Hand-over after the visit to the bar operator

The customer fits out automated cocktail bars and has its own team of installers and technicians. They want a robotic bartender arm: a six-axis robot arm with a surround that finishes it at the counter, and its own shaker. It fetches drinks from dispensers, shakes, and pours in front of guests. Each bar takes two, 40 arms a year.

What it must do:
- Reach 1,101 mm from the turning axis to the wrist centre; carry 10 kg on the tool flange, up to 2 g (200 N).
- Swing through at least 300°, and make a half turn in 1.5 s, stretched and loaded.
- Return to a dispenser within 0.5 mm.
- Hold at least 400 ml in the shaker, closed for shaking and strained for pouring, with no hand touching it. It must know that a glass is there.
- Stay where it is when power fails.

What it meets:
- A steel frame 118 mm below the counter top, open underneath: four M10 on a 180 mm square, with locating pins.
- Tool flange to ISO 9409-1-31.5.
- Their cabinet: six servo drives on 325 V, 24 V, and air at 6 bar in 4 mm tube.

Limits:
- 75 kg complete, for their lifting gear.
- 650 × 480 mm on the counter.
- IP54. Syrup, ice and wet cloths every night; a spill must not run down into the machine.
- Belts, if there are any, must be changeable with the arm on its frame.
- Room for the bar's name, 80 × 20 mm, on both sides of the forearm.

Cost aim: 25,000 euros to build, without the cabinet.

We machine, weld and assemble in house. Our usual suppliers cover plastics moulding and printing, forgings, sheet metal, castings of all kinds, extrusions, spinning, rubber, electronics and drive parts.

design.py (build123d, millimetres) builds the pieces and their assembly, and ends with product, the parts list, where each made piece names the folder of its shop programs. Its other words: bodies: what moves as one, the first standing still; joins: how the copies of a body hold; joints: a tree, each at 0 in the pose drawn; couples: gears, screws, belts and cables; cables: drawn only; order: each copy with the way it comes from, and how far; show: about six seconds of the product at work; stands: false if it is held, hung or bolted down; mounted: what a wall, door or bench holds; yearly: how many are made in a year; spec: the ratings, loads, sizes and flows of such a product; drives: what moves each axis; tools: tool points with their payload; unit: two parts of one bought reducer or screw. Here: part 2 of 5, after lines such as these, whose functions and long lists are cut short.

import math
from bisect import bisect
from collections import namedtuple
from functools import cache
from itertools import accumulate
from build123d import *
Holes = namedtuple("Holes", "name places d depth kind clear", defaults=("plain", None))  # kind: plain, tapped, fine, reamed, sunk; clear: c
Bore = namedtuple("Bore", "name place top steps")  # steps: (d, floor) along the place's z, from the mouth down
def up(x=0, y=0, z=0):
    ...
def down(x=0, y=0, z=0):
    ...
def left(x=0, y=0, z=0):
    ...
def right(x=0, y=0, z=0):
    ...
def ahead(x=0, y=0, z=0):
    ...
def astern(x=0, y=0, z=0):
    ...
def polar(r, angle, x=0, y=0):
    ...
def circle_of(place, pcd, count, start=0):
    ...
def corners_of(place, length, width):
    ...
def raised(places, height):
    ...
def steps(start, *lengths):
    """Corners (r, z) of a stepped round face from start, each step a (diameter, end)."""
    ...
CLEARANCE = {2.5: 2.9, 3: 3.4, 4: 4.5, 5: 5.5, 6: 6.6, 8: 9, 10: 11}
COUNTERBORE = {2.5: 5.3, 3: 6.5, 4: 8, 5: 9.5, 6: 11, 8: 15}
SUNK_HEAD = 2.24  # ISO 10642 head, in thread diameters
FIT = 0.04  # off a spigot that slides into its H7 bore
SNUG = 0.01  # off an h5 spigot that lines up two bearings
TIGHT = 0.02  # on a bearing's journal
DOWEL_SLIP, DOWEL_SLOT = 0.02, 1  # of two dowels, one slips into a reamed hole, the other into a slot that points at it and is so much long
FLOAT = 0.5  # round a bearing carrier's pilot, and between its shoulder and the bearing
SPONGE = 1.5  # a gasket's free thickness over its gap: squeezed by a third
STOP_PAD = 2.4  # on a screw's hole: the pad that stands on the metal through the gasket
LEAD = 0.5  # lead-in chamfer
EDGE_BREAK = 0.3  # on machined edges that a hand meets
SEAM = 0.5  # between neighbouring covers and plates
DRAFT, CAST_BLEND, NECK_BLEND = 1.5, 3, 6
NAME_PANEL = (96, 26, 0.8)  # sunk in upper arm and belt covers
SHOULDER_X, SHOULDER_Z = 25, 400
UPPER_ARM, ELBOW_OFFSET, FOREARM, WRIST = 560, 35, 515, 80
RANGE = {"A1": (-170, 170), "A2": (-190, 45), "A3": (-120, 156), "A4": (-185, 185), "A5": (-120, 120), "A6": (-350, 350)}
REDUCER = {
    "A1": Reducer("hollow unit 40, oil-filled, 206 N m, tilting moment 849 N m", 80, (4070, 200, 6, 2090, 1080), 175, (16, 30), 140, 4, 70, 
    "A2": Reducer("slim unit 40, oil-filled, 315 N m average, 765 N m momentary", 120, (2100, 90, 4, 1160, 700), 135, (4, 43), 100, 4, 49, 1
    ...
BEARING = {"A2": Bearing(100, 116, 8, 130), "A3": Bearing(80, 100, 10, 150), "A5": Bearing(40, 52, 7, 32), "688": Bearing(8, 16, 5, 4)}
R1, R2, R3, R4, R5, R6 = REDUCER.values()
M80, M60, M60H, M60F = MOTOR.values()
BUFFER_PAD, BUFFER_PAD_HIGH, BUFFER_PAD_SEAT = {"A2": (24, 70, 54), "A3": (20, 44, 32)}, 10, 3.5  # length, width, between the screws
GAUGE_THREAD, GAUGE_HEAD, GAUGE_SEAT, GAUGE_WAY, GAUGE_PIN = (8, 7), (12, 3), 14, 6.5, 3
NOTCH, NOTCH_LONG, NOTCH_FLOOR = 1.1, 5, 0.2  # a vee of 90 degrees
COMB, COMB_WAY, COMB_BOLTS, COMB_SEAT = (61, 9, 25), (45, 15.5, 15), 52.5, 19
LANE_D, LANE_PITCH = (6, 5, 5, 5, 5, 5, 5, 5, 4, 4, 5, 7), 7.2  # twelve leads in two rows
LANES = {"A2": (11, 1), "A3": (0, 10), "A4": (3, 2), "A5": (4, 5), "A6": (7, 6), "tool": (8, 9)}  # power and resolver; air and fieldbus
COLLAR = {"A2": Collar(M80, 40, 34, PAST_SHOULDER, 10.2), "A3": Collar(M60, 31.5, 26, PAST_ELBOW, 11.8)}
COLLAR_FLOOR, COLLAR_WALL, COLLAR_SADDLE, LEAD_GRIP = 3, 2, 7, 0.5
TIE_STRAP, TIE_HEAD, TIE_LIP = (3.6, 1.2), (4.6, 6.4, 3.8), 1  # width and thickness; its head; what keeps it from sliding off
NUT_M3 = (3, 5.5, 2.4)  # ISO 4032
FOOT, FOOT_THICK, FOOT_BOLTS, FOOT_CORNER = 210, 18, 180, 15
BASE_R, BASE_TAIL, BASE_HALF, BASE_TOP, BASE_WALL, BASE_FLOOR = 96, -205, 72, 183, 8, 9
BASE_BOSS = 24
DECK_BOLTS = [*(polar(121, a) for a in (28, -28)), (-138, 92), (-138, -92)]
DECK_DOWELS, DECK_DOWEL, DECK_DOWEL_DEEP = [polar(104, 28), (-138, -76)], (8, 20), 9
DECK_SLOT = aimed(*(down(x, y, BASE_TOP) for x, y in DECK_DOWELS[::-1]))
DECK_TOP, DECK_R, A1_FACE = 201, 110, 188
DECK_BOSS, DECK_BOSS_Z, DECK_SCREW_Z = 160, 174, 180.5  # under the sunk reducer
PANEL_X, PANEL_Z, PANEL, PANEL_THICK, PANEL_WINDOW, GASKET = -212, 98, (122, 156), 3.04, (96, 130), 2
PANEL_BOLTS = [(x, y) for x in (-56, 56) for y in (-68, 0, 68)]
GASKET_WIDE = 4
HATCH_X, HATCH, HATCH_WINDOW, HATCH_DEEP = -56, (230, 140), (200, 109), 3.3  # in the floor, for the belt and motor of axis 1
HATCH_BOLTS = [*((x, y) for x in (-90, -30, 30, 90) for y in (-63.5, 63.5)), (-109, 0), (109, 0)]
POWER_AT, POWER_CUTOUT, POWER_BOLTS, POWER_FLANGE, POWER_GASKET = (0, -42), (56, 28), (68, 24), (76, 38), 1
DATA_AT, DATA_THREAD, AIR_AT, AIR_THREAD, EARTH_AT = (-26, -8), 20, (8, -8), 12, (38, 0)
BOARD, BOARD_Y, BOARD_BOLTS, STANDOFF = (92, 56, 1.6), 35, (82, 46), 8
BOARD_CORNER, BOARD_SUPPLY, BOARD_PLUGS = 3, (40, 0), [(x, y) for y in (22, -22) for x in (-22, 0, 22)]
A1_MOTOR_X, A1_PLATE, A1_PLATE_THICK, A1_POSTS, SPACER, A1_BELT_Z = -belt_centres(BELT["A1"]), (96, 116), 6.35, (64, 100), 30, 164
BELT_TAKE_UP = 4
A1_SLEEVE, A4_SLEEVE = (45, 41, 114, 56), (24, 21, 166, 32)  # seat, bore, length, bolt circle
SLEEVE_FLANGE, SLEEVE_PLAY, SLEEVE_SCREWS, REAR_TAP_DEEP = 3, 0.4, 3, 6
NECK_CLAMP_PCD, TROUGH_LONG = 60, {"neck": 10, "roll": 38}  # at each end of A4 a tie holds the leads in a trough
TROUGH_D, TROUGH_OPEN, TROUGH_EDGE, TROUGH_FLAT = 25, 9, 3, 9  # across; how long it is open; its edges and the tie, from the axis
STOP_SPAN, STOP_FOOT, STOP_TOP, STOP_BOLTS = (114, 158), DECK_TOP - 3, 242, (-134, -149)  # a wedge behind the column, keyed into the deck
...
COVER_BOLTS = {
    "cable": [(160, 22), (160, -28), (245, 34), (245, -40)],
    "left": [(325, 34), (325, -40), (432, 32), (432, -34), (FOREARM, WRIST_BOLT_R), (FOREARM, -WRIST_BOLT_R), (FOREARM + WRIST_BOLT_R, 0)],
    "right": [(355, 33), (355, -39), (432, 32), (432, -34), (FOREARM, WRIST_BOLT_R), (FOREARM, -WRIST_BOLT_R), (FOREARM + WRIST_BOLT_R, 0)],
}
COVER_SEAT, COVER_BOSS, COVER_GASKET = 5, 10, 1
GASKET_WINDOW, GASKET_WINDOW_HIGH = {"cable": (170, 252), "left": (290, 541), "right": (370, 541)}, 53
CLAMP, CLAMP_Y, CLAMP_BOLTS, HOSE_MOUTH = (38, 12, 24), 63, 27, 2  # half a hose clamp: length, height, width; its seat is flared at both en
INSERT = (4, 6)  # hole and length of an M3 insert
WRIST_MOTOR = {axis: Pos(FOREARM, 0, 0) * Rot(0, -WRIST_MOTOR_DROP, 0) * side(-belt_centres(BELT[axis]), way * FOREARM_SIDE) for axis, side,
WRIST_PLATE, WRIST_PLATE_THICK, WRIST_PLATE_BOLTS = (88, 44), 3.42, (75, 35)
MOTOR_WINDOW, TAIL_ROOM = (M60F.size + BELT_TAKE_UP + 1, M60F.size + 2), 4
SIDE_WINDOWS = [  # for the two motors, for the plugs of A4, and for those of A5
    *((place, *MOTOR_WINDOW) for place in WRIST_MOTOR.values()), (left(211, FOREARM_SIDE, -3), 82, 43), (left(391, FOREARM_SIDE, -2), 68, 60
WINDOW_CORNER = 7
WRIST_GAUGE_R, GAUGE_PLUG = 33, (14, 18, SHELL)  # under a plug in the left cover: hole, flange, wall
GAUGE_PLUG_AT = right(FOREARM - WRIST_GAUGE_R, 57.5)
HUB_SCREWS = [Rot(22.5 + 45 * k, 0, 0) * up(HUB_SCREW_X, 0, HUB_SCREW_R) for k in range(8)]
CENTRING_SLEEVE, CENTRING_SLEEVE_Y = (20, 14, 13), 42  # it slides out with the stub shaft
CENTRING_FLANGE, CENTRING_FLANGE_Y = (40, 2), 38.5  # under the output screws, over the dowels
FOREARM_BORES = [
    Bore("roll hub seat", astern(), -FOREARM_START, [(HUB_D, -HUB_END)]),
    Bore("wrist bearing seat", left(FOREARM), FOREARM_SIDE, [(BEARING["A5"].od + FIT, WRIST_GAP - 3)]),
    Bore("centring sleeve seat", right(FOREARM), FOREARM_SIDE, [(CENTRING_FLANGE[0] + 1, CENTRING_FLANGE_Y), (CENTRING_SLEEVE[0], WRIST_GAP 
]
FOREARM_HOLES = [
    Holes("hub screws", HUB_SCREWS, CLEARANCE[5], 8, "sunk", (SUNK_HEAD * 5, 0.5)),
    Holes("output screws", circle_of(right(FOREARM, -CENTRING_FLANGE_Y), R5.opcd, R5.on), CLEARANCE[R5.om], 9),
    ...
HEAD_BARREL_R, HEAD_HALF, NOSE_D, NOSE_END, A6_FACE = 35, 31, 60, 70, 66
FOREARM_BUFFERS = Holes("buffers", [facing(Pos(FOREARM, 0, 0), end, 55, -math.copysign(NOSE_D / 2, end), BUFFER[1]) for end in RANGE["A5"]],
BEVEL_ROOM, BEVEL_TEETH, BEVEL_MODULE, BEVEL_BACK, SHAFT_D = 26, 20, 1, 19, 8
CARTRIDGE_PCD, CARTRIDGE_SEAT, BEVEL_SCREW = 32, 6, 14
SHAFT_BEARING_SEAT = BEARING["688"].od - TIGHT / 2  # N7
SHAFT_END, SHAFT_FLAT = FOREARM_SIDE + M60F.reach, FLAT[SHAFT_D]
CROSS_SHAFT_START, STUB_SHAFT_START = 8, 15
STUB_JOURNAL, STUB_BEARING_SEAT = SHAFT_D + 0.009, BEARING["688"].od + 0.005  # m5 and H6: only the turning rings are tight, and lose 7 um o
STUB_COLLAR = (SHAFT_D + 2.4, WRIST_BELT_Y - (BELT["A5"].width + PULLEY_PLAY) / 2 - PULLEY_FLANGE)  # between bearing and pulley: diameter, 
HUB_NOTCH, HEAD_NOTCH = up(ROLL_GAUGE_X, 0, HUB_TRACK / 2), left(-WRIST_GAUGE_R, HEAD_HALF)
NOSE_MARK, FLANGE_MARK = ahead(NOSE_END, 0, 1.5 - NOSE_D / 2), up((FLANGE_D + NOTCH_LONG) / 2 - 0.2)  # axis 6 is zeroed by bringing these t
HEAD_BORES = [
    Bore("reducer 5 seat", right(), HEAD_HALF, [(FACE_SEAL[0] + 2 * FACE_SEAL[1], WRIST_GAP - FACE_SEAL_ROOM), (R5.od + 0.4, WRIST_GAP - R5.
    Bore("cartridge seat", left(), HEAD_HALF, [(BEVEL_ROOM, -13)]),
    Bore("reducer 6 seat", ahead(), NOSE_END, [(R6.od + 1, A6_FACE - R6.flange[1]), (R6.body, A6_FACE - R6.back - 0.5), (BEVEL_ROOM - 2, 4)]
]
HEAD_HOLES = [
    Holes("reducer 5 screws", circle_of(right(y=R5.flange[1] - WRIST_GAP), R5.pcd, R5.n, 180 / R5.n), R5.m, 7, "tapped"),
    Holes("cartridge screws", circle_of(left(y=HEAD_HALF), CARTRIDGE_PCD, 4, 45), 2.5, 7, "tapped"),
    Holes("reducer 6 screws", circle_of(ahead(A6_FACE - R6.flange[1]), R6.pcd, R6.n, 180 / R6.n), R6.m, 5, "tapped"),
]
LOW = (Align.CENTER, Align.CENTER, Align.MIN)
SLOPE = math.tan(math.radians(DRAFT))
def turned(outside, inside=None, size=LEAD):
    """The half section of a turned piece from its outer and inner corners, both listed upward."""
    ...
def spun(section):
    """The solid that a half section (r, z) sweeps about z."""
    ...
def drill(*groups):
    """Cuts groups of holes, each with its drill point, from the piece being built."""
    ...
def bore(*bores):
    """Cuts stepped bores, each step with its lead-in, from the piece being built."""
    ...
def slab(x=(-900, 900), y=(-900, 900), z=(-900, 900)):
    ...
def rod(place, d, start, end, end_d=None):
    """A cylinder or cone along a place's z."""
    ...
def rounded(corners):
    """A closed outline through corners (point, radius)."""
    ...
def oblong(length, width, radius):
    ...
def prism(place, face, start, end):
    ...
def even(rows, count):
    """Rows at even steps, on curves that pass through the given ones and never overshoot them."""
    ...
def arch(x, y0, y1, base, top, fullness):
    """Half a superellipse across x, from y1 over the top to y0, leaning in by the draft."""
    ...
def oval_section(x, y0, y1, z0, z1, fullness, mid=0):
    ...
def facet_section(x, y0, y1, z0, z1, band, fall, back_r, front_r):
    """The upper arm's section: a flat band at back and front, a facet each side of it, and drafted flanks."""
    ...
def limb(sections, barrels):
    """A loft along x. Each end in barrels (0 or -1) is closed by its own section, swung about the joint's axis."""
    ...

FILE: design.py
def duct(rows, radius, sections=12):
    """A cored room along x, of rounded oblong section."""
    return Solid.make_loft([rounded([((x, y, z), radius) for y, z in ((y1, z1), (y0, z1), (y0, z0), (y1, z0))]) for x, y0, y1, z0, z1 in even(rows, sections)])


def drawn_in(points, by, closed=False):
    """An anticlockwise run of points, each moved inward."""
    out = []
    for k, here in enumerate(points):
        before, after = (points[k - 1], points[(k + 1) % len(points)]) if closed else (points[max(k - 1, 0)], points[min(k + 1, len(points) - 1)])
        way = sum(((Vector(b) - Vector(a)).normalized() for a, b in ((before, here), (here, after)) if a != b), Vector()).normalized()
        out.append((here[0] - way.Y * by, here[1] + way.X * by))
    return out


def creases(part):
    """The hollow edges where two bodies of a casting meet."""
    found = []
    for edge in part.edges():
        first, *others = [face.normal_at(edge @ 0.5) for face in part.faces() if edge in face.edges()]
        if others and first.get_angle(others[0]) > 8 and part.solid().is_inside(edge @ 0.5 + (first - others[0]).normalized() * LEAD):
            found.append(edge)
    return found


def stop_pads(places, m, high, play=0):
    return [rod(place, CLEARANCE[m] + STOP_PAD + play, 0, high) for place in places]


def places_of(groups, name):
    return [place for holes in groups if holes.name == name for place in holes.places]


def oval_seat(place):
    return prism(place, Face(Wire([Edge.make_ellipse(PAD[0] / 2, PAD[1] / 2)])), 0, 12)


def pad_seat(axis):
    return oblong(*(size + 2 for size in BUFFER_PAD[axis][:2]), 4)


def cast_lug(x, z, length, high, wide):
    """A block across the parting at y = 0, drafted to both sides."""
    return extrude(right(x, 0, z) * oblong(length, high, 3), wide / 2, both=True, taper=3, mode=Mode.PRIVATE)


def name_panel(skin, place):
    """What a shallow panel takes from a skin, seen along a place's z."""
    return prism(place, oblong(*NAME_PANEL[:2], 3), 20, 100) - Pos((place * Pos(0, 0, -NAME_PANEL[2])).position - place.position) * skin


def notch(place):
    """The vee that a pointed cutter leaves along a place's x."""
    with BuildPart() as vee:
        with BuildSketch(place * Pos(0, 0, -NOTCH)):
            SlotCenterToCenter(NOTCH_LONG, NOTCH_FLOOR)
        extrude(amount=NOTCH + LEAD, taper=-45)
    return vee.part


def dowel_slot_plan(d):
    with BuildSketch() as plan:
        SlotCenterToCenter(DOWEL_SLOT, d + DOWEL_SLIP)
    return plan.sketch.face()


def dowel_slot(place, d, depth):
    """The room for the second of two dowels, with its lead-in."""
    with BuildPart() as slot:
        extrude(place * dowel_slot_plan(d), -depth)
        extrude(place * Pos(0, 0, -LEAD) * dowel_slot_plan(d), LEAD, taper=-45)
    return slot.part


def screw_niche(place, d, high):
    """Opens a counterbore along a place's x, where a cover's steep flank would leave it a feather edge."""
    with BuildPart() as niche:
        with BuildSketch(place):
            Rectangle(2 * d, d, align=(Align.MIN, Align.CENTER))
        extrude(amount=high)
    return niche.part


def notch_land(place):
    """The spot face round a notch in a casting's skin."""
    return rod(place, GAUGE_SEAT, 0, 3)


# ---- Base
def base_plan(radius, half, tail, ear=0):
    """A round front and an oblong tail, with an ear at each deck screw."""
    with BuildSketch() as plan:
        Circle(radius)
        with Locations((tail / 2, 0)):
            RectangleRounded(-tail, 2 * half, 8)
        for x, y in DECK_BOLTS if ear else []:
            root = polar(radius - ear / 2, math.degrees(math.atan2(y, x))) if x > -radius else (x, y / 2)
            SlotCenterPoint(root, (x, y), ear)
        kinks = [v for v in plan.vertices() if len(ways := [e.tangent_at(Vector(v)) for e in plan.edges() if v in e.vertices()]) == 2 and ways[0].cross(ways[1]).length > 0.1]
        fillet(kinks, 7)
    return plan.sketch.face()


def base_outside(stock=0):
    pad = ((-stock, PANEL[0] / 2 + 5, 1.7 * stock), (BASE_TOP + stock, PANEL[0] / 2 + 1, 0.6 * stock))
    with BuildPart() as base:
        extrude(Pos(0, 0, BASE_TOP + stock) * base_plan(BASE_R, BASE_HALF, BASE_TAIL, BASE_BOSS), -BASE_TOP - 2 * stock, taper=-1.2)
        extrude(Pos(0, 0, FOOT_THICK) * oblong(FOOT, FOOT, FOOT_CORNER), -FOOT_THICK - stock, taper=-DRAFT)
        add(Solid.make_loft([Wire.make_polygon([(x, y, z) for x, y in ((PANEL_X - out, -half), (BASE_TAIL + 4, -half), (BASE_TAIL + 4, half), (PANEL_X - out, half))]) for z, half, out in pad]))
    return base.part


def base_room(top=BASE_TOP, back=PANEL_X):
    with BuildPart() as room:
        extrude(Pos(0, 0, BASE_FLOOR) * base_plan(BASE_R - BASE_WALL + 2, BASE_HALF - BASE_WALL + 2, BASE_TAIL + BASE_WALL), top - BASE_FLOOR)
        fillet(room.edges().group_by(Axis.Z)[0], 4)
        add(prism(astern(0, 0, PANEL_Z), oblong(*PANEL_WINDOW, 6), -BASE_TAIL - 2 * BASE_WALL, -back))
    return room.part


def panel_ring():
    return oblong(*(size + 2 * GASKET_WIDE for size in PANEL_WINDOW), 6 + GASKET_WIDE)


def hatch_ring():
    return oblong(*(size + 2 * GASKET_WIDE for size in HATCH_WINDOW), 10 + GASKET_WIDE)


def hatch_steps():
    """Name, plan and depth of the steps in the floor."""
    plans = {"hatch seat": (oblong(HATCH[0] + 1, HATCH[1] + 1, 12), HATCH_DEEP), "gasket seat": (hatch_ring(), HATCH_DEEP + GASKET), "hatch": (oblong(*HATCH_WINDOW, 10), BASE_FLOOR + 1.5)}
    return [(name, Pos(HATCH_X, 0) * plan, deep) for name, (plan, deep) in plans.items()]


def make_base():
    with BuildPart() as base:
        add(base_outside())
        add(base_room(), mode=Mode.SUBTRACT)
        extrude(astern(PANEL_X, 0, PANEL_Z) * panel_ring(), -GASKET, mode=Mode.SUBTRACT)
        for _, plan, deep in hatch_steps():
            extrude(plan, deep, mode=Mode.SUBTRACT)
        drill(*BASE_HOLES, BASE_CLAMP_HOLES)
    return base.part


HATCH_HOLES = Holes("screws", [up(x, y, PANEL_THICK) for x, y in HATCH_BOLTS], CLEARANCE[4], PANEL_THICK + 1, "sunk", (SUNK_HEAD * 4, 0.5))


def make_hatch():
    with BuildPart() as hatch:
        extrude(oblong(*HATCH, 12), PANEL_THICK)
        drill(HATCH_HOLES)
    return hatch.part


def ring_gasket(outline):
    with BuildPart() as gasket:
        with BuildSketch():
            add(outline)
            offset(amount=-GASKET_WIDE, mode=Mode.SUBTRACT)
        extrude(amount=SPONGE * GASKET)
    return gasket.part


def make_hatch_gasket():
    return ring_gasket(hatch_ring())


def deck_plan():
    return base_plan(DECK_R, BASE_HALF, PANEL_X, BASE_BOSS)


def make_deck():
    with BuildPart() as deck:
        extrude(Pos(0, 0, BASE_TOP) * deck_plan(), DECK_TOP - BASE_TOP)
        add(rod(up(), DECK_BOSS, DECK_BOSS_Z, BASE_TOP))
        bore(*DECK_BORES)
        add([prism(up(), stop_plan(FIT), STOP_FOOT, DECK_TOP), notch(DECK_NOTCH), dowel_slot(DECK_SLOT, DECK_DOWEL[0], DECK_DOWEL_DEEP)], mode=Mode.SUBTRACT)
        drill(*DECK_HOLES)
    return deck.part


def stop_plan(play=0):
    """A wedge whose flanks lie square to the lug's travel."""
    lean = math.radians(180 - STOP_ANGLE)
    side = [(-r, (r * math.sin(lean) - STOP_FLANK + play) / math.cos(lean)) for r in (STOP_SPAN[0] - play, STOP_SPAN[1] + play)]
    return Face(rounded([(corner, 2.5 + play) for corner in side + [(x, -y) for x, y in side[::-1]]]))


def make_stop_block():
    """In a crash at speed it heels over and stretches its two long screws before the lug yields; it is changed from above."""
    with BuildPart() as block:
        add(prism(up(), stop_plan(), STOP_FOOT, STOP_TOP))
        drill(*STOP_HOLES, STOP_BUFFERS)
    return block.part


PANEL_HOLES = [
    Holes("motor socket screws", corners_of(up(*POWER_AT, PANEL_THICK), *POWER_BOLTS), 3, 5, "tapped"),
    Holes("board standoffs", corners_of(up(0, BOARD_Y, PANEL_THICK), *BOARD_BOLTS), 3, 5, "tapped"),
]


def make_connector_plate():
    with BuildPart() as plate:
        with BuildSketch():
            RectangleRounded(*PANEL, 6)
            with Locations(*PANEL_BOLTS, EARTH_AT):
                Circle(CLEARANCE[4] / 2, mode=Mode.SUBTRACT)
            with Locations(POWER_AT):
                RectangleRounded(*POWER_CUTOUT, 2, mode=Mode.SUBTRACT)
            for at, thread in ((DATA_AT, DATA_THREAD), (AIR_AT, AIR_THREAD)):
                with Locations(at):
                    Circle(thread / 2 + 0.2, mode=Mode.SUBTRACT)
        extrude(amount=PANEL_THICK)
        drill(*PANEL_HOLES)
    return plate.part


def make_connector_gasket():
    return ring_gasket(panel_ring())


def make_resolver_board():
    with BuildPart() as board:
        with BuildSketch():
            RectangleRounded(*BOARD[:2], BOARD_CORNER)
            with GridLocations(*BOARD_BOLTS, 2, 2):
                Circle(1.6, mode=Mode.SUBTRACT)
        extrude(amount=BOARD[2])
    return board.part


def motor_taps(motor, top, depth):
    return Holes("motor screws", circle_of(up(z=top), motor.pcd, 4, 45), motor.m, depth, "tapped")


def motor_plate(motor, size, thick, bolts, screw):
    """A plate on the motor's pilot, slotted to tension the belt."""
    with BuildPart() as plate:
        with BuildSketch():
            RectangleRounded(*size, 3)
            RectangleRounded(motor.size, motor.size, 5)
            with GridLocations(*bolts, 2, 2):
                SlotCenterToCenter(BELT_TAKE_UP, CLEARANCE[screw], mode=Mode.SUBTRACT)
            Circle(motor.pilot / 2 + 0.15, mode=Mode.SUBTRACT)
        extrude(amount=thick)
        drill(motor_taps(motor, thick, thick + 2))
    return plate.part


def make_base_motor_plate():
    return motor_plate(M80, A1_PLATE, A1_PLATE_THICK, A1_POSTS, 6)


def make_wrist_motor_plate():
    return motor_plate(M60F, WRIST_PLATE, WRIST_PLATE_THICK, WRIST_PLATE_BOLTS, 3)


def tube(d, wall, length):
    with BuildPart() as sleeve:
        with BuildSketch():
            Circle(d / 2)
            Circle(d / 2 - wall, mode=Mode.SUBTRACT)
        extrude(amount=length)
    return sleeve.part


def sleeve_flange(hole, pcd):
    with BuildPart() as flange:
        add(spun(turned(steps(-SLEEVE_FLANGE, (pcd + 9, 0)), steps(-SLEEVE_FLANGE, (hole, 0)), 0)))
        with PolarLocations(pcd / 2, SLEEVE_SCREWS):
            Hole(CLEARANCE[3] / 2)
    return flange.part


def cable_sleeve(seat, hole, length, pcd):
    """Keeps the harness off a hollow shaft that turns at motor speed"""
    with BuildPart() as sleeve:
        add([sleeve_flange(hole + 2, pcd), spun(turned(steps(-SLEEVE_FLANGE, (seat + 2, 0), (seat - SLEEVE_PLAY, length)), steps(-SLEEVE_FLANGE, (hole, length)), 0.4))])
    return sleeve.part


def trough(which):
    """A tube behind a flange, cut open at its end for the tie."""
    end = -SLEEVE_FLANGE - TROUGH_LONG[which]
    with BuildPart() as tube_end:
        add(spun(turned(steps(end, (TROUGH_D + 2 * TIE_LIP, end + TIE_LIP), (TROUGH_D, -1)), steps(end, (A4_SLEEVE[1], -1)), 0.3)))
        add(slab(y=(-900, -TROUGH_EDGE), z=(-900, end + TROUGH_OPEN)), mode=Mode.SUBTRACT)
    return tube_end.part


def make_base_cable_sleeve():
    return cable_sleeve(*A1_SLEEVE)


def make_roll_cable_sleeve():
    with BuildPart() as sleeve:
        add([cable_sleeve(*A4_SLEEVE), trough("roll")])
    return sleeve.part


def make_neck_clamp():
    """On the back of reducer 4: from here to the roll sleeve's end the leads run straight and only twist"""
    with BuildPart() as clamp:
        add([sleeve_flange(A4_SLEEVE[0] + 0.2, NECK_CLAMP_PCD), trough("neck")])
    return clamp.part


# ---- Surround: two welded halves, walls and lips drawn about the middle of the oval
def round_the_oval(section, short):
    """Half the oval, swept by a section (outward, z): a straight and two quarter turns, each so many degrees short."""
    with BuildPart() as half:
        ends = [Face(Wire.make_polygon([(way * SURROUND_STRAIGHT / 2, SURROUND_R + out, z) for out, z in section])) for way in (1, -1)]
        extrude(ends[1], SURROUND_STRAIGHT, dir=(1, 0, 0))
        for way, end in zip((1, -1), ends):
            revolve(end, Axis((way * SURROUND_STRAIGHT / 2, 0, 0), (0, 0, -way)), 90 - short)
    return half.part


def make_surround_wall():
    with BuildPart() as wall:
        add(round_the_oval([(-SURROUND_SHEET, 0), (0, 0), (0, SURROUND_HIGH), (-SURROUND_SHEET, SURROUND_HIGH)], SURROUND_SEAM))
        long = wall.edges().filter_by(lambda edge: edge.length > 2 * SURROUND_SHEET)
        chamfer(long.group_by(Axis.Z)[-1] + long.filter_by_position(Axis.Y, 0, SURROUND_SHEET), EDGE_BREAK)
        drain = slab((-RIM_NOTCH / 2, RIM_NOTCH / 2), (SURROUND_R - 10, SURROUND_R + 10), (TOP_Z + TOP_THICK, SURROUND_HIGH + 1))
        turns = [Pos(way * SURROUND_STRAIGHT / 2, 0) * Rot(0, 0, -way * angle) for way in (1, -1) for angle in RIM_NOTCH_ANGLES]
        add([place * drain for place in (up(), *turns)], mode=Mode.SUBTRACT)
    return wall.part


def make_surround_lip():
    return round_the_oval(LIP, LUG_ANGLE)


def make_surround_top():
    with BuildPart() as top:
        with BuildSketch():
            with Locations((-SURROUND_STRAIGHT / 2, 0)):
                SlotCenterToCenter(SURROUND_STRAIGHT, 2 * (SURROUND_R - SURROUND_SHEET))
            Circle(TOP_HOLE_R, mode=Mode.SUBTRACT)
            add(stop_plan(SEAM), mode=Mode.SUBTRACT)
            with Locations(*TIE_BOLTS):
                Circle(CLEARANCE[5] / 2, mode=Mode.SUBTRACT)
            split(bisect_by=Plane.XZ.offset(-GASKET / 2), keep=Keep.BOTTOM)
        extrude(amount=TOP_THICK)
    return top.part


def make_surround_upstand():
    with BuildPart() as upstand:
        with BuildSketch():
            Circle(UPSTAND_R)
            Circle(TOP_HOLE_R, mode=Mode.SUBTRACT)
            split(bisect_by=Plane.XZ.offset(-GASKET / 2), keep=Keep.BOTTOM)
        extrude(amount=UPSTAND_HIGH)
    return upstand.part


def seam_seal(which):
    """The tray's section along the seam: top, rim and upstand. It sticks to the left half"""
    (start, end), rim = SEAM_SEALS[which], SURROUND_R - SURROUND_SHEET / 2
    with BuildPart() as seal:
        with BuildSketch(Plane.XZ.offset(-GASKET / 2)):
            with Locations((start, TOP_THICK)):
                Rectangle(end - start, TOP_THICK + SEAM_SKIRT, align=(Align.MIN, Align.MAX))
            with GridLocations(TOP_HOLE_R + UPSTAND_R, 0, 2, 1):
                Rectangle(UPSTAND_R - TOP_HOLE_R, TOP_THICK + UPSTAND_HIGH, align=LOW[1:])
            with Locations((rim, 0), (-rim - SURROUND_STRAIGHT, 0)):
                Rectangle(SURROUND_SHEET, SURROUND_HIGH - TOP_Z, align=LOW[1:])
        extrude(amount=SPONGE * GASKET)
        add(slab(x=(start, end)), mode=Mode.INTERSECT)
    return seal.part


def make_front_seam_seal():
    return seam_seal("front")


def make_middle_seam_seal():
    return seam_seal("middle")


def make_rear_seam_seal():
    return seam_seal("rear")


def tie_plate(thick, hole, play):
    with BuildPart() as plate:
        with BuildSketch() as plan:
            Polygon((0, 0), polar(2 * TIE_R, 180 - TIE_ANGLE), polar(2 * TIE_R, 180 + TIE_ANGLE), align=None)
            Circle(TIE_R, mode=Mode.INTERSECT)
            fillet(plan.vertices().filter_by(lambda corner: abs(corner.Y) > 1), 14)
            Circle(UPSTAND_R + play, mode=Mode.SUBTRACT)
            add(stop_plan(play), mode=Mode.SUBTRACT)
            with Locations(*TIE_BOLTS):
                Circle(hole / 2, mode=Mode.SUBTRACT)
        extrude(amount=thick)
    return plate.part


def make_tie_plate():
    return tie_plate(TIE_THICK, CLEARANCE[5], SEAM)


def make_tie_gasket():
    """It hugs stop block and upstand; a washer in each hole sets its squeeze"""
    return tie_plate(SPONGE * TOP_GASKET, 10 + SEAM, -0.3)


def revolved(section, *holes):
    with BuildPart() as piece:
        with BuildSketch(Plane.XZ):
            Polygon(*section, align=None)
        revolve(axis=Axis.Z)
        if holes:
            drill(*holes)
    return piece.part


LUG_HOLE = Holes("screw", [left(LUG_X, LUG_SEAT, LUG_Z)], CLEARANCE[5], LUG_SEAT + 1, clear=(COUNTERBORE[5], 24))
LUG_THREAD = Holes("screw", [right(-LUG_X, 0, LUG_Z)], 5, 21, "tapped")


def lug_outside():
    """The lip's section, rising in a wave toward the seam and running a degree past it."""
    (wide, foot), high = LIP[2], LIP[-1][1]
    sections = []
    for angle in range(-2, LUG_ANGLE + 2):
        rise = LUG_HUMP * (1 + math.cos(math.pi * angle / LUG_ANGLE)) / 2
        corners = [(-1, -1), (wide, -1), (wide, foot + rise), (LUG_CREST, high + rise), (-1, high + rise)]
        sections.append(Wire.make_polygon([(*polar(SURROUND_R + out, angle), z) for out, z in corners]))
    with BuildPart() as lug:
        with BuildSketch():
            Polygon((0, 0), polar(2 * SURROUND_R, -1), polar(2 * SURROUND_R, LUG_ANGLE), align=None)
            Circle(SURROUND_R + wide - 0.1, mode=Mode.INTERSECT)
            Circle(SURROUND_R, mode=Mode.SUBTRACT)
        extrude(amount=high + LUG_HUMP + 1, taper=1.1)
        add(Solid.make_loft(sections), mode=Mode.INTERSECT)
    return lug.part


def make_surround_lug():
    with BuildPart() as lug:
        add(lug_outside())
        split(bisect_by=Plane.XZ, keep=Keep.BOTTOM)
        drill(LUG_HOLE)
    return lug.part


def make_tapped_surround_lug():
    with BuildPart() as lug:
        add(lug_outside().mirror(Plane.YZ))
        split(bisect_by=Plane.XZ, keep=Keep.BOTTOM)
        drill(LUG_THREAD)
    return lug.part


# ---- Column
def column_body():
    return Solid.make_loft([Wire.make_circle(r, Plane((x, 0, z), x_dir=(1, 0, 0))) for z, x, r in even(COLUMN_ROWS, 16)])


def column_cheek():
    """The left cheek: its side outline, drawn in toward the cap."""
    outline, wires = [*CHEEK_FRONT, *(polar(HEAD_R, a, SHOULDER_X, SHOULDER_Z) for a in range(-25, 156, 20)), *CHEEK_BACK], []
    for y, inset in LEFT_CHEEK:
        points = [Vector(x, y, z if 0 < i < len(outline) - 1 else outline[0][1]) for i, (x, z) in enumerate(drawn_in(outline, inset))]
        wires.append(Wire([Edge.make_spline(points, parameters=[0, *accumulate(map(math.dist, outline, outline[1:]))]), Edge.make_line(points[-1], points[0])]))
    return Solid.make_loft(wires)


def column_floor(half=COLUMN_GAP, to=COLUMN_FOOT - 20):
    """What lies between the floor of the fork and the level given."""
    top = [Vector(x, -half, z) for x, z in COLUMN_FLOOR]
    rest = Wire.make_polygon([top[-1], (top[-1].X, -half, to), (top[0].X, -half, to), top[0]], close=False)
    return Solid.extrude(Face(Wire([Edge.make_spline(top), *rest.edges()])), (0, 2 * half, 0))


def gauge_lug(at, start, end):
    return rod(left(at[0], 0, at[1]), GAUGE_LUG, start, end, GAUGE_LUG - 3)


def column_outside(stock=0):
    """The column without its hollows; stock stays on the cap's and the cover's face."""
    with BuildPart() as column:
        add([column_floor(), column_cheek(), slab(y=(-200, 0), z=(0, COVER_FOOT)), slab(y=(-200, -COVER_Y), z=(0, COVER_FOOT + stock))])
        add(column_body(), mode=Mode.INTERSECT)
        add(column_dome(0, COLUMN_GAP - 1, COVER_Y + stock, COVER_FOOT))
        add(slab(y=(SHOULDER_CAP_Y + stock, 200)), mode=Mode.SUBTRACT)
        add(gauge_lug(SHOULDER_GAUGE, COLUMN_GAP, SHOULDER_GAUGE_Y))
        extrude(right() * Face(rounded([(corner, 3) for corner in STOP_LUG])), STOP_LUG_WIDE / 2, both=True, taper=3)
        add(cast_lug(*STOP_LUG_ROOT))
        add([rod(BASE_GAUGE, GAUGE_SEAT, 0, 40), *(prism(place, pad_seat("A2"), 0, 12) for place in SHOULDER_BUFFERS)], mode=Mode.SUBTRACT)
    return column.part


def column_room(window_to=COVER_Y + 1):
    with BuildPart() as room:
        add(prism(right(), Face(rounded([(corner, 4) for corner in COLUMN_ROOM])), -COLUMN_ROOM_R + 8, COLUMN_GAP - 6))
        add(rod(up(), 2 * COLUMN_ROOM_R, 0, SHOULDER_Z), mode=Mode.INTERSECT)
        add(prism(right(COLUMN_WINDOW_AT[0], 0, COLUMN_WINDOW_AT[1]), oblong(*COLUMN_WINDOW, 12), 0, window_to))
    return room.part

def make_column():
    with BuildPart() as column:
        add(column_outside())
        add([column_room(), oval_seat(COLUMN_PAD)], mode=Mode.SUBTRACT)
        bore(*COLUMN_BORES)
        drill(*COLUMN_HOLES, COLUMN_BUFFERS, *BASE_GAUGE_HOLES)
    return column.part


COLUMN_COVER_HOLES = [
    Holes("upper screws", [right(x, -COVER_Y - 27, z) for x, z in COVER_UPPER], CLEARANCE[4], 27, clear=(11, 30)),
    Holes("lower screws", [right(x, -COVER_Y - 8, z) for x, z in COVER_LOWER], CLEARANCE[4], 8, clear=(11, 30)),
]


def column_dome(wall, start, end=200, foot=COVER_FOOT + SEAM):
    """A slice of the right cheek: lofted below the shoulder, and swung about its axis above."""
    roofs = [arch(u, back + wall, front - wall, 0, depth - wall, fullness) for u, back, front, depth, fullness in even(DOME_ROWS, 16)]
    halves = [[roof.trim(0, 0.5), roof.trim(0.5, 1), *Wire.make_polygon([roof @ 1, (roof @ 0 + roof @ 1) / 2, roof @ 0], close=False).edges()] for roof in roofs]
    faces = [face for face in Solid.make_loft(map(Wire, halves)).faces() if face.center().X > 1]
    faces += [Face.revolve(edge, 180, Axis.Z) for edge in halves[0] if (edge @ 0.5).Y > 0]
    dome = right(SHOULDER_X, -COLUMN_GAP, SHOULDER_Z) * Rot(0, 0, -90 - DOME_LEAN) * Solid(Shell(faces)).fix()
    return (dome & slab(y=(-end, -start), z=(foot + wall, 600))).solid()


def make_column_cover():
    with BuildPart() as room:
        add(column_dome(COVER_WALL, COVER_Y))
        for holes in COLUMN_COVER_HOLES:
            add([place * spun([(0, -30), (6, -30), (6, -9), (8.5, -4), (8.5, 40), (0, 40)]) for place in holes.places], mode=Mode.SUBTRACT)
    with BuildPart() as cover:
        add(column_dome(0, COVER_Y + GASKET))
        add(room.part, mode=Mode.SUBTRACT)
        add(stop_pads(places_of(COLUMN_HOLES, "cover screws"), 4, 2 * GASKET))
        drill(*COLUMN_COVER_HOLES)
    with BuildPart() as nested:
        add(COVER_NEST * cover.part)
    return nested.part


def make_column_gasket():
    with BuildPart() as gasket:
        extrude(column_dome(0, COVER_Y).faces().sort_by(Axis.Y)[-1], SPONGE * GASKET, dir=(0, -1, 0))
        add(rod(right(SHOULDER_X, 0, SHOULDER_Z), CARRIER["A2"][0] + 2, 0, 100), mode=Mode.SUBTRACT)
        add(prism(right(0, 0, 322), oblong(92, 120, 12), 0, 100), mode=Mode.SUBTRACT)
        add(stop_pads(places_of(COLUMN_HOLES, "cover screws"), 4, 2 * GASKET, SEAM), mode=Mode.SUBTRACT)
    return gasket.part


COMB_HOLES = Holes("screws", circle_of(up(z=COMB_SEAT), COMB_BOLTS, 2), CLEARANCE[3], COMB[2])


def make_harness_clamp():
    """Squeezes a split grommet onto the leads, so that no joint pulls on a plug"""
    with BuildPart() as clamp:
        extrude(oblong(*COMB[:2], 3), COMB[2])
        extrude(right(z=COMB_WAY[2]) * oblong(*COMB_WAY[:2], 2), COMB[1], both=True, mode=Mode.SUBTRACT)
        with BuildSketch(*COMB_HOLES.places):  # for a screw's head or a nut
            RegularPolygon(NUT_M3[1] / 2 + 0.15, 6, major_radius=False, rotation=30)
        extrude(amount=COMB[2] - COMB_SEAT, mode=Mode.SUBTRACT)
        drill(COMB_HOLES)
    return clamp.part


# ---- Pieces that shoulder and elbow have in two sizes
def cap_section(d, reducer):
    outside = [*steps(-CAP_SPIGOT, (reducer.body - 0.2, 0), (d, CAP_RIM - 1)), (d / 2 - 2, CAP_RIM + 0.5), (CAP_DISH[0] / 2 + 1, CAP_HIGH)]
    return turned(outside, [*steps(-CAP_SPIGOT, (CLEARANCE[6], CAP_FLOOR)), (CAP_DISH[1] / 2, CAP_FLOOR), (CAP_DISH[1] / 2, CAP_FLOOR + CAP_STEP), (CAP_DISH[0] / 2, CAP_HIGH)])


def make_shoulder_cap():
    return revolved(cap_section(SHOULDER_CAP, R2))


def make_elbow_cap():
    return revolved(cap_section(ELBOW_CAP, R3))


def motor_flange(axis, motor):
    """Section and holes of the ring that clamps a link to its reducer's output and carries the motor"""
    (thick, spigot, hole), reducer = MOTOR_FLANGE[axis], REDUCER[axis]
    section = turned(steps(-5, (spigot - FIT, 0), (motor.corner, thick)), steps(-5, (hole, thick - 3), (motor.pilot, thick)))
    seat = thick - reducer.om - 0.5
    return section, Holes("output screws", circle_of(up(z=seat), reducer.opcd, reducer.on), CLEARANCE[reducer.om], seat + 0.5, clear=(COUNTERBORE[reducer.om], thick - seat)), motor_taps(motor, thick, thick + 2)


def make_shoulder_motor_flange():
    return revolved(*motor_flange("A2", M80))


def make_elbow_motor_flange():
    return revolved(*motor_flange("A3", M60))


CARRIER_REACH = {"A2": COVER_Y - A2_BEARING_Y, "A3": CHEEK_FLOOR - A3_BEARING_Y}


def carrier(axis):
    """Section and holes of the hollow journal that slides into a joint's support bearing, which centres it before its screws are tightened"""
    (flange, pilot, pcd, hole), bearing, reach = CARRIER[axis], BEARING[axis], CARRIER_REACH[axis]
    shoulder = [(bearing.d + 4, -9)] if pilot > bearing.d + 4 else []
    section = turned(steps(-reach, (bearing.d - TIGHT, bearing.width + FLOAT - reach), *shoulder, (pilot - FLOAT, 0), (flange, CARRIER_FLANGE)), steps(-reach, (hole, CARRIER_FLANGE)))
    return section, Holes("screws", circle_of(up(z=CARRIER_FLANGE), pcd, CARRIER_SCREWS), CLEARANCE[4], CARRIER_FLANGE + 0.5)


def make_shoulder_carrier():
    return revolved(*carrier("A2"))


def make_elbow_carrier():
    return revolved(*carrier("A3"))


def bush_neck(axis):
    """Diameter and ends of what lies in the carrier's bore, between barb and flange."""
    return CARRIER[axis][3] - 0.1, -CARRIER_REACH[axis] - CARRIER_FLANGE - 0.2, 0


def bush_section(axis, necked=True):
    hole, (neck, start, _) = CARRIER[axis][3], bush_neck(axis)
    barb, end = hole + 2 * BARB, start - BARB_LONG
    outside = [(hole / 2 - BARB, end), *steps(start - LEAD, *([(barb, start), (neck, 0)] if necked else [(barb, 0)]), (hole + 8, BUSH_WALL - LEAD)), (hole / 2 + 4 - LEAD, BUSH_WALL)]
    return turned(outside, [(hole / 2 - BUSH_WALL + 1, end), *steps(end + 1, (hole - 2 * BUSH_WALL, BUSH_WALL - 1)), (hole / 2 - BUSH_WALL + 1, BUSH_WALL)], 0)


def make_shoulder_cable_bush():
    return revolved(bush_section("A2"))


def make_elbow_cable_bush():
    return revolved(bush_section("A3"))


COLLAR_HOLES = Holes("screws", circle_of(up(z=COLLAR_FLOOR), A4_SLEEVE[3], SLEEVE_SCREWS), CLEARANCE[3], COLLAR_FLOOR, "sunk", (SUNK_HEAD * 3, 0.5))


def collar_lane(axis, lane):
    """Radius and angle at which a lead lies on a collar, on its way past the motor or to its plug."""
    motor, r, _, lanes, pitch = COLLAR[axis]
    return r + LEAD_GRIP - LANE_D[lane] / 2, pitch * (lanes.index(lane) - (len(lanes) - 1) / 2) if lane in lanes else math.copysign(motor.plugs[1], lane_at(lane)[0])


def saddle_z(axis):
    motor = COLLAR[axis].motor
    return motor.plugs[2] + 1 + COLLAR_SADDLE / 2 - motor.resolver[1]


def tied_outline(r, flat):
    with BuildSketch() as outline:
        Circle(r)
        split(bisect_by=Plane.YZ.offset(-flat))
        fillet(outline.vertices().filter_by(lambda corner: corner.X < 0), 3)
    return outline.sketch.face()


def lead_collar(axis):
    """A cup on the motor's tail, against which a tie clamps every lead on the moving side of the joint, ahead of the plugs"""
    motor, r, flat, lanes, _ = COLLAR[axis]
    cap, middle = motor.resolver[0] + SLEEVE_PLAY, up(z=saddle_z(axis))
    with BuildPart() as collar:
        add(rod(up(), cap + 2 * COLLAR_WALL, saddle_z(axis), COLLAR_FLOOR))
        fillet(collar.edges().sort_by(Axis.Z)[-1], COLLAR_WALL)
        extrude(middle * tied_outline(r + TIE_LIP, flat + TIE_LIP), COLLAR_SADDLE / 2, both=True)
        extrude(middle * Face(Wire.make_circle(2 * r), [tied_outline(r, flat).outer_wire()]), (TIE_STRAP[0] + SLEEVE_PLAY) / 2, both=True, mode=Mode.SUBTRACT)
        with BuildSketch(middle):
            for lane in (*lanes, *LANES[axis]):
                with Locations(polar(r + LEAD_GRIP, collar_lane(axis, lane)[1])):
                    Circle(LANE_D[lane])
        extrude(amount=COLLAR_SADDLE / 2, both=True, mode=Mode.SUBTRACT)
        bore(Bore("motor's tail", down(), COLLAR_SADDLE / 2 - saddle_z(axis), [(cap, 0)]))
        drill(COLLAR_HOLES)
    return collar.part


def make_shoulder_lead_collar():
    return lead_collar("A2")


def make_elbow_lead_collar():
    return lead_collar("A3")


# ---- Upper arm
@cache
def arm_skin():
    return limb([facet_section(*row) for row in even(ARM_ROWS, 26)], (0, -1))


def elbow_gap():
    """The fork's opening, and the scoop that takes the folded forearm."""
    with BuildPart() as gap:
        with BuildSketch():
            with Locations((FORK_FULL, 0)):
                Ellipse(FORK_FULL - FORK_ROOT, FORK_GAP)
                Rectangle(160, 2 * FORK_GAP, align=(Align.MIN, Align.CENTER))
        extrude(amount=90, both=True)
        add(rod(Pos(UPPER_ARM, 0, 0) * Rot(0, RANGE["A3"][1], 0) * ahead(z=ELBOW_OFFSET - 12), 2 * SCOOP_R - 24, 60, 220), mode=Mode.ADD)
    return gap.part


def tunnel():
    way = prism(IN_TUNNEL * ahead(), oblong(TUNNEL[2], TUNNEL[1], 3), -TUNNEL[0] / 2, TUNNEL[0] / 2)
    return way + prism(left(TUNNEL_MOUTH_X, CHEEK_Y, TUNNEL_AT[2]), oblong(TUNNEL_MOUTH, TUNNEL[2] + 2, 5), -6, 12)


def buffer_bosses():
    return [prism(place, pad_seat("A3"), -15, 0) for place in ELBOW_BUFFERS]


def arm_outside(stock=0):
    with BuildPart() as arm:
        add([arm_skin(), rod(left(), BARREL_LAND, -A2_FACE - stock, A2_FACE + stock)])
        add(slab(x=(CHEEK_X + stock, 900), y=(-200, CHEEK_Y - stock)), mode=Mode.SUBTRACT)
        add(elbow_gap(), mode=Mode.SUBTRACT)
        if not stock:
            add([slab(y=(ELBOW_CAP_Y, 200)), *(slab((-900, BARREL_FACED), flank) for flank in ((A2_FACE, 200), (-200, -A2_FACE)))], mode=Mode.SUBTRACT)
        add([gauge_lug(ELBOW_GAUGE, FORK_GAP, ELBOW_GAUGE_Y), *buffer_bosses()])
        add([*(prism(place, pad_seat("A3"), 0, 12) for place in ELBOW_BUFFERS), *(name_panel(arm_skin(), place) for place in ARM_PANELS)], mode=Mode.SUBTRACT)
    return arm.part


def arm_room():
    with BuildPart() as room:
        add(rod(left(), 2 * ARM_BARREL_ROOM, ARM_BOSS_Y, ARM_WALL_Y - 3))
        fillet(room.edges().filter_by(GeomType.CIRCLE), 6)
        add(duct(ARM_ROOM, ARM_ROOM_CORNER))
        bosses = [(x, z, 23) for x, _, z in CHEEK_BOLTS] + [(x, z, 16) for x, z in CHEEK_DOWELS]
        add([rod(left(x, CHEEK_Y, z), 26, -10, high, 20) for x, z, high in bosses], mode=Mode.SUBTRACT)
        add([rod(ARM_PADS[0], 36, -12, 0, 44), *buffer_bosses()], mode=Mode.SUBTRACT)
        add(tunnel())
    return room.part


def make_upper_arm():
    with BuildPart() as arm:
        add(arm_outside())
        bore(*ARM_BORES)
        add([arm_room(), *map(oval_seat, ARM_PADS), notch_land(ARM_NOTCH), notch(ARM_NOTCH)], mode=Mode.SUBTRACT)
        drill(*ARM_HOLES, ARM_BUFFERS)
    return arm.part


def egg(inset, y):
    points = [Vector(x, -y, z) for x, z in drawn_in(EGG, inset, closed=True)]
    return Wire([Edge.make_spline(points, periodic=True, parameters=[0, *accumulate(map(math.dist, EGG, EGG[1:] + EGG[:1]))])])


def cheek_outside(stock=0):
    with BuildPart() as cheek:
        add(arm_skin())
        add(slab(x=(CHEEK_X + 2 * SEAM, 900), y=(-CHEEK_FACE - stock, CHEEK_Y + stock)), mode=Mode.INTERSECT)
        add(elbow_gap(), mode=Mode.SUBTRACT)
    return cheek.part


def cheek_pocket(depth=30):
    return Solid.extrude(Face(egg(EGG_RIM, CHEEK_FLOOR + 2)), (0, -depth, 0))


def make_elbow_cheek():
    with BuildPart() as cheek:
        add(cheek_outside())
        add([cheek_pocket(), tunnel(), dowel_slot(CHEEK_SLOT, CHEEK_DOWEL[0], CHEEK_DOWEL_DEEP)], mode=Mode.SUBTRACT)
        bore(*CHEEK_BORES)
        drill(*CHEEK_HOLES, COUPLER_HOLES)
    return cheek.part


EGG_HOLES = Holes("screws", [right(x, -CHEEK_FACE - EGG_SEAT, z) for x, z in EGG_BOLTS], CLEARANCE[3], 7, clear=(COUNTERBORE[3], 20))


def make_elbow_cover():
    face, top = CHEEK_FACE + EGG_GASKET, EGG_DOME[-1][0]
    with BuildPart() as room:
        add(Solid.make_loft([egg(inset + SHELL, face - 1 + high * (top + 1 - SHELL) / top) for high, inset in EGG_DOME]))
        add([rod(place, 11, -10, 20) for place in EGG_HOLES.places], mode=Mode.SUBTRACT)
    with BuildPart() as cover:
        add(Solid.make_loft([egg(inset, face + high) for high, inset in EGG_DOME]))
        add(room.part, mode=Mode.SUBTRACT)
        add(stop_pads(places_of(CHEEK_HOLES, "cover screws"), 3, 2 * EGG_GASKET))
        add([screw_niche(place * Rot(0, 0, angle), *EGG_HOLES.clear) for place, angle in zip(EGG_HOLES.places, EGG_RIM_BOLTS)], mode=Mode.SUBTRACT)
        drill(EGG_HOLES)
    return cover.part


def make_elbow_gasket():
    with BuildPart() as gasket:
        extrude(Face(egg(0, CHEEK_FACE), [egg(EGG_RIM + 2, CHEEK_FACE)]), SPONGE * EGG_GASKET, dir=(0, -1, 0))
        add(stop_pads(places_of(CHEEK_HOLES, "cover screws"), 3, 2 * EGG_GASKET, SEAM), mode=Mode.SUBTRACT)
    return gasket.part


# ---- Elbow housing
def elbow_outside(stock=0):
    edge = ELBOW_R - SLOPE * ELBOW_HALF
    with BuildPart() as elbow:
        revolve(Face(rounded([((0, -ELBOW_HALF, 0), 0), ((0, -ELBOW_HALF, -edge), 3), ((0, 0, -ELBOW_R), 0), ((0, ELBOW_HALF, -edge), 3), ((0, ELBOW_HALF, 0), 0)])), Axis.Y)
        add(Solid.make_loft([oval_section(*row, mid=(row[3] + row[4]) / 2) for row in even(NECK_ROWS, 14)]))
        fillet(creases(elbow.part), NECK_BLEND)
        add([rod(ELBOW_NOTCH, GAUGE_LUG - 2, -36, 1.5, GAUGE_LUG - 4), cast_lug(ROLL_GAUGE_X + 4, ROLL_GAUGE_Z - 3, 27, 9, 18)])
        extrude(NECK_PAD * Face(Wire([Edge.make_ellipse(NECK_PAD_SIZE[0] / 2, NECK_PAD_SIZE[1] / 2)])), -8, taper=-5)
        if not stock:
            add(slab(x=(NECK_END, 200)), mode=Mode.SUBTRACT)
    return elbow.part


def elbow_room(neck_to=NECK_END):
    with BuildPart() as room:
        add(rod(left(), 2 * ELBOW_ROOM_R, ELBOW_BOSS_Y, ELBOW_WALL_Y - 3))
        fillet(room.edges().filter_by(GeomType.CIRCLE), 4)
        add(rod(ahead(z=ELBOW_OFFSET), R4.body - 8, 15, neck_to))
    return room.part


def make_elbow_housing():
    with BuildPart() as elbow:
        add(elbow_outside())
        add([elbow_room(), notch_land(ELBOW_NOTCH), notch(ELBOW_NOTCH)], mode=Mode.SUBTRACT)
        bore(*ELBOW_BORES)
        drill(*ELBOW_HOLES)
    return elbow.part


# ---- Forearm
HUB_LONG = HUB_END - A4_FACE
HUB_SECTION = turned(steps(-HUB_SKIRT, (HUB_TRACK, FOREARM_START - A4_FACE), (HUB_D - FIT, HUB_LONG)), steps(-HUB_SKIRT, (R4.out, 0), (M60H.pilot, HUB_LONG)))
HUB_AT = ahead(A4_FACE)
HUB_HOLES = [
    Holes("output screws", circle_of(up(z=HUB_SEAT), R4.opcd, R4.on, 180 / R4.on), CLEARANCE[R4.om], HUB_SEAT / 2 - 2, clear=(COUNTERBORE[R4.om], HUB_LONG - HUB_SEAT)),
    Holes("output screws, from behind", circle_of(down(), R4.opcd, R4.on, 180 / R4.on), CLEARANCE[R4.om], HUB_SEAT / 2 + 3),
    motor_taps(M60H, HUB_LONG, 11),
    Holes("forearm screws", [HUB_AT.inverse() * place for place in raised(HUB_SCREWS, HUB_D / 2 - HUB_SCREW_R)], 5, 10.5, "tapped"),
]


def make_roll_hub():
    with BuildPart() as hub:
        add(revolved(HUB_SECTION, HUB_HOLES[0]))
        drill(*HUB_HOLES[1:])
        add(notch(HUB_AT.inverse() * HUB_NOTCH), mode=Mode.SUBTRACT)
    return hub.part


@cache
def forearm_skin(wall=0):
    return limb([oval_section(x, y0 + wall, y1 - wall, z0 + wall, z1 - wall, fullness) for x, y0, y1, z0, z1, fullness in even(FOREARM_ROWS, 20)], (-1,))


def forearm_outside(stock=0):
    with BuildPart() as forearm:
        add(forearm_skin())
        extrude(Pos(PLINTH_X, 0, PLINTH_Z + stock) * oblong(PLINTH[0], PLINTH[1] - 2, PLINTH_CORNER), -22 - stock, taper=-DRAFT)
    return forearm.part


def wrist_gap(stock=0):
    half, root, mouth = WRIST_GAP - stock, WRIST_ROOT + stock, FOREARM + 52
    return Face(rounded([((root, half), half - 1), ((root, -half), half - 1), ((mouth, -half), 11), ((mouth, half), 11)]))


def forearm_room():
    """With a pocket in the right wall for the tail of motor 6."""
    return duct(FOREARM_ROOM, FOREARM_ROOM_CORNER, 26) + rod(WRIST_MOTOR["A6"], M60F.resolver[0] + 2 * TAIL_ROOM, -M60F.resolver[1] - TAIL_ROOM, -M60F.brake[1])


def make_forearm():
    with BuildPart() as forearm:
        add(forearm_outside())
        add([slab(x=(0, FOREARM_START)), slab(x=(COVER_SPAN["cable"][0] - SEAM, 900), y=(FOREARM_SIDE, 200)), slab(x=(COVER_SPAN["right"][0] - SEAM, 900), y=(-200, -FOREARM_SIDE))], mode=Mode.SUBTRACT)
        extrude(wrist_gap(), 60, both=True, mode=Mode.SUBTRACT)
        add(forearm_room(), mode=Mode.SUBTRACT)
        add([prism(place, oblong(length, high, WINDOW_CORNER), -12, 1) for place, length, high in SIDE_WINDOWS], mode=Mode.SUBTRACT)
        bore(*FOREARM_BORES)
        drill(*FOREARM_HOLES, FOREARM_BUFFERS)
    return forearm.part


def cover_holes(which):
    place, y = (right, -1) if which == "right" else (left, 1)
    return Holes("screws", [place(x, y * (FOREARM_SIDE + COVER_SEAT), z) for x, z in COVER_BOLTS[which]], CLEARANCE[3], COVER_SEAT + 1, clear=(COUNTERBORE[3], 30))


def forearm_cover(which):
    """The forearm's skin beyond one of its side faces, hollow, with a boss at each screw."""
    (start, end), holes = COVER_SPAN[which], cover_holes(which)
    beyond = (-200, -FOREARM_SIDE - COVER_GASKET) if which == "right" else (FOREARM_SIDE + COVER_GASKET, 200)
    with BuildPart() as room:
        add(forearm_skin(SHELL))
        add(slab(x=(start + SHELL, end - SHELL), y=beyond), mode=Mode.INTERSECT)
        add([rod(place, COVER_BOSS, -30, 30) for place in holes.places], mode=Mode.SUBTRACT)
    with BuildPart() as cover:
        add(forearm_skin())
        add(slab(x=(start, end), y=beyond), mode=Mode.INTERSECT)
        if which == "left":
            add(prism(left(FOREARM), oblong(CLAMP[2], CLAMP[0], 4), FOREARM_SIDE + 2, CLAMP_Y))
            drill(CLAMP_SEATS)
            add(rod(GAUGE_PLUG_AT, GAUGE_PLUG[0], -2, 6), mode=Mode.SUBTRACT)
        if which in COVER_PANELS:
            add(name_panel(forearm_skin(), COVER_PANELS[which]), mode=Mode.SUBTRACT)
        add(room.part, mode=Mode.SUBTRACT)
        add(stop_pads(raised(holes.places, -COVER_SEAT), 3, 2 * COVER_GASKET))
        drill(holes)
    return cover.part


def forearm_gasket(which):
    (start, end), half = GASKET_WINDOW[which], GASKET_WINDOW_HIGH / 2
    rim = forearm_cover(which).faces().filter_by(Plane.XZ).sort_by(SortBy.AREA)[-1]
    y, way = rim.center().Y, -1 if which == "right" else 1
    window = rounded([((start, y, -half), 6), ((end, y, -half), half - 1), ((end, y, half), half - 1), ((start, y, half), 6)])
    plates = [(place, WRIST_PLATE[0] + BELT_TAKE_UP, WRIST_PLATE[1] + 2) for place in WRIST_MOTOR.values()]
    with BuildPart() as gasket:
        extrude(Pos(0, -way * COVER_GASKET) * Face(rim.outer_wire(), [window]), SPONGE * COVER_GASKET, dir=(0, way, 0))
        add([prism(place, oblong(length, high, 3), 0, 2) for place, length, high in SIDE_WINDOWS + plates], mode=Mode.SUBTRACT)
        add(stop_pads(raised(cover_holes(which).places, -COVER_SEAT), 3, 2 * COVER_GASKET, SEAM), mode=Mode.SUBTRACT)
    return gasket.part


def make_cable_gasket():
    return forearm_gasket("cable")


def make_left_belt_gasket():
    return forearm_gasket("left")


def make_right_belt_gasket():
    return forearm_gasket("right")


def make_cable_cover():
    return forearm_cover("cable")


def make_left_belt_cover():
    return forearm_cover("left")


def make_right_belt_cover():
    return forearm_cover("right")


HOOD_HOLES = Holes("screws", corners_of(up(PLINTH_X, 0, PLINTH_Z + COVER_SEAT), *HOOD_BOLTS), CLEARANCE[3], COVER_SEAT + 1, clear=(COUNTERBORE[3], 70))


def hood_body(rows, wall=0):
    roofs = [arch(x, wall - half, half - wall, PLINTH_Z - wall, top - wall, 4) for x, half, top in rows]
    return Solid.make_loft([Wire([roof, Edge.make_line(roof @ 1, roof @ 0)]) for roof in roofs], ruled=True)

def make_valve_hood():
    with BuildPart() as room:
        add(hood_body([(x + way, half, top) for (x, half, top), way in zip(HOOD_ROWS[1:3], (2, -2))], COVER_WALL))
        add([rod(place, COVER_BOSS, -10, 70) for place in HOOD_HOLES.places], mode=Mode.SUBTRACT)
    with BuildPart() as hood:
        add(hood_body(HOOD_ROWS))
        add(room.part, mode=Mode.SUBTRACT)
        add([rod(ahead(HOOD_ROWS[0][0], 0, HOSE_Z), GROMMET[0], -1, 8), rod(EXHAUST_AT, EXHAUST[0], -1, 8), slab(z=(0, PLINTH_Z + COVER_GASKET))], mode=Mode.SUBTRACT)
        add(stop_pads(places_of(FOREARM_HOLES, "hood screws"), 3, 2 * COVER_GASKET))
        add([screw_niche(at * up(z=HOOD_NICHE[at.position.X > PLINTH_X]) * Rot(0, 0, math.copysign(90, at.position.Y)), *HOOD_HOLES.clear) for at in HOOD_HOLES.places], mode=Mode.SUBTRACT)
        drill(HOOD_HOLES)
    return hood.part


def make_hood_gasket():
    with BuildPart() as gasket:
        with BuildSketch(up(PLINTH_X, 0, PLINTH_Z)):
            RectangleRounded(PLINTH[0], PLINTH[1] - 2, PLINTH_CORNER)
            RectangleRounded(PLINTH[0] - 10, HOOD_BOLTS[1] - 12, PLINTH_CORNER, mode=Mode.SUBTRACT)
        extrude(amount=SPONGE * COVER_GASKET)
        add(stop_pads(places_of(FOREARM_HOLES, "hood screws"), 3, 2 * COVER_GASKET, SEAM), mode=Mode.SUBTRACT)
    return gasket.part


CLAMP_HOLES = [Holes("screws", circle_of(left(0, CLAMP[1], CLAMP[2] / 2), CLAMP_BOLTS, 2), CLEARANCE[3], CLAMP[1] + 1)]
CLAMP_SEATS = Holes("inserts", circle_of(left(FOREARM, CLAMP_Y), CLAMP_BOLTS, 2, 90), *INSERT)


def clamp_plan():
    with BuildSketch() as plan:
        Rectangle(*CLAMP[:2], align=(Align.CENTER, Align.MIN))
        fillet(plan.vertices().group_by(Axis.Y)[-1], 2)
        Circle((HOSE_D - HOSE_GRIP) / 2, mode=Mode.SUBTRACT)
    return plan.sketch.face()


def hose_mouths(place):
    seat = HOSE_D - HOSE_GRIP
    return [rod(place * end, seat + 2 * HOSE_MOUTH, 0, 2 * HOSE_MOUTH, seat - 2 * HOSE_MOUTH) for end in (up(), down(z=CLAMP[2]))]


def make_hose_clamp():
    with BuildPart() as clamp:
        extrude(clamp_plan(), CLAMP[2])
        add(hose_mouths(up()), mode=Mode.SUBTRACT)
        drill(*CLAMP_HOLES)
    return clamp.part


# ---- Wrist
def head_outside(stock=0):
    half, edge = HEAD_HALF + NECK_BLEND, HEAD_BARREL_R - SLOPE * NECK_BLEND
    with BuildPart() as head:
        add(left() * spun([(0, -half), (edge, -half), (HEAD_BARREL_R + SLOPE * HEAD_HALF, 0), (edge, half), (0, half)]))
        add(rod(ahead() * Rot(0, 0, 90), NOSE_D, 0, NOSE_END + stock))
        fillet(creases(head.part), CAST_BLEND)
        add(slab(y=(-HEAD_HALF - stock, HEAD_HALF + stock)), mode=Mode.INTERSECT)
    return head.part


def make_wrist_head():
    with BuildPart() as head:
        add(head_outside())
        bore(*HEAD_BORES)
        drill(*HEAD_HOLES)
        add([notch(HEAD_NOTCH), notch(NOSE_MARK)], mode=Mode.SUBTRACT)
    return head.part


CARTRIDGE_SECTION = turned(
    steps(BEVEL_BACK, (BEVEL_ROOM - FIT, HEAD_HALF), (BEARING["A5"].d + 3, FOREARM_SIDE - BEARING["A5"].width), (BEARING["A5"].d + TIGHT, FOREARM_SIDE)),
    steps(BEVEL_BACK, (SHAFT_BEARING_SEAT, BEVEL_BACK + BEARING["688"].width), (14, FOREARM_SIDE - BEARING["688"].width), (SHAFT_BEARING_SEAT, FOREARM_SIDE)), 0.3)
CARTRIDGE_HOLES = [Holes("screws", circle_of(up(z=HEAD_HALF + CARTRIDGE_SEAT), CARTRIDGE_PCD, 4, 45), CLEARANCE[2.5], CARTRIDGE_SEAT + 0.5, clear=(COUNTERBORE[2.5], 3))]


def make_bevel_cartridge():
    return revolved(CARTRIDGE_SECTION, *CARTRIDGE_HOLES)


SLEEVE_NOSE = CENTRING_SLEEVE_Y - CENTRING_FLANGE_Y - CENTRING_FLANGE[1]
SLEEVE_SECTION = turned(
    steps(0, (CENTRING_SLEEVE[0] + 2, SLEEVE_NOSE), (CENTRING_FLANGE[0], SLEEVE_NOSE + CENTRING_FLANGE[1]), (CENTRING_SLEEVE[0] - SNUG, CENTRING_SLEEVE[2])),
    steps(0, (STUB_BEARING_SEAT, BEARING["688"].width), (CENTRING_SLEEVE[1], CENTRING_SLEEVE[2] - BEARING["688"].width), (STUB_BEARING_SEAT, CENTRING_SLEEVE[2])), 0.3)
SLEEVE_HOLES = Holes("output screws", circle_of(down(z=SLEEVE_NOSE), R5.opcd, R5.on), CLEARANCE[R5.om], CENTRING_FLANGE[1] + 0.5)


def make_centring_sleeve():
    return revolved(SLEEVE_SECTION, SLEEVE_HOLES)


SHAFTS = {"cross": (CROSS_SHAFT_START, [(CROSS_SHAFT_START, BEVEL_BACK), (FOREARM_SIDE, SHAFT_END)]), "stub": (STUB_SHAFT_START, [(STUB_SHAFT_START, CENTRING_SLEEVE_Y - CENTRING_SLEEVE[2]), (STUB_COLLAR[1], SHAFT_END)])}  # start, flats


def shaft_section(which):
    journal = [(STUB_JOURNAL, CENTRING_SLEEVE_Y), STUB_COLLAR] if which == "stub" else []
    return turned(steps(SHAFTS[which][0], *journal, (SHAFT_D, SHAFT_END)))


def flatted_shaft(which):
    with BuildPart() as shaft:
        add(revolved(shaft_section(which)))
        add([slab(x=(SHAFT_FLAT, SHAFT_D), z=span) for span in SHAFTS[which][1]], mode=Mode.SUBTRACT)
    return shaft.part


def make_cross_shaft():
    return flatted_shaft("cross")


def make_stub_shaft():
    return flatted_shaft("stub")


FLANGE_LONG = WRIST - A6_FACE
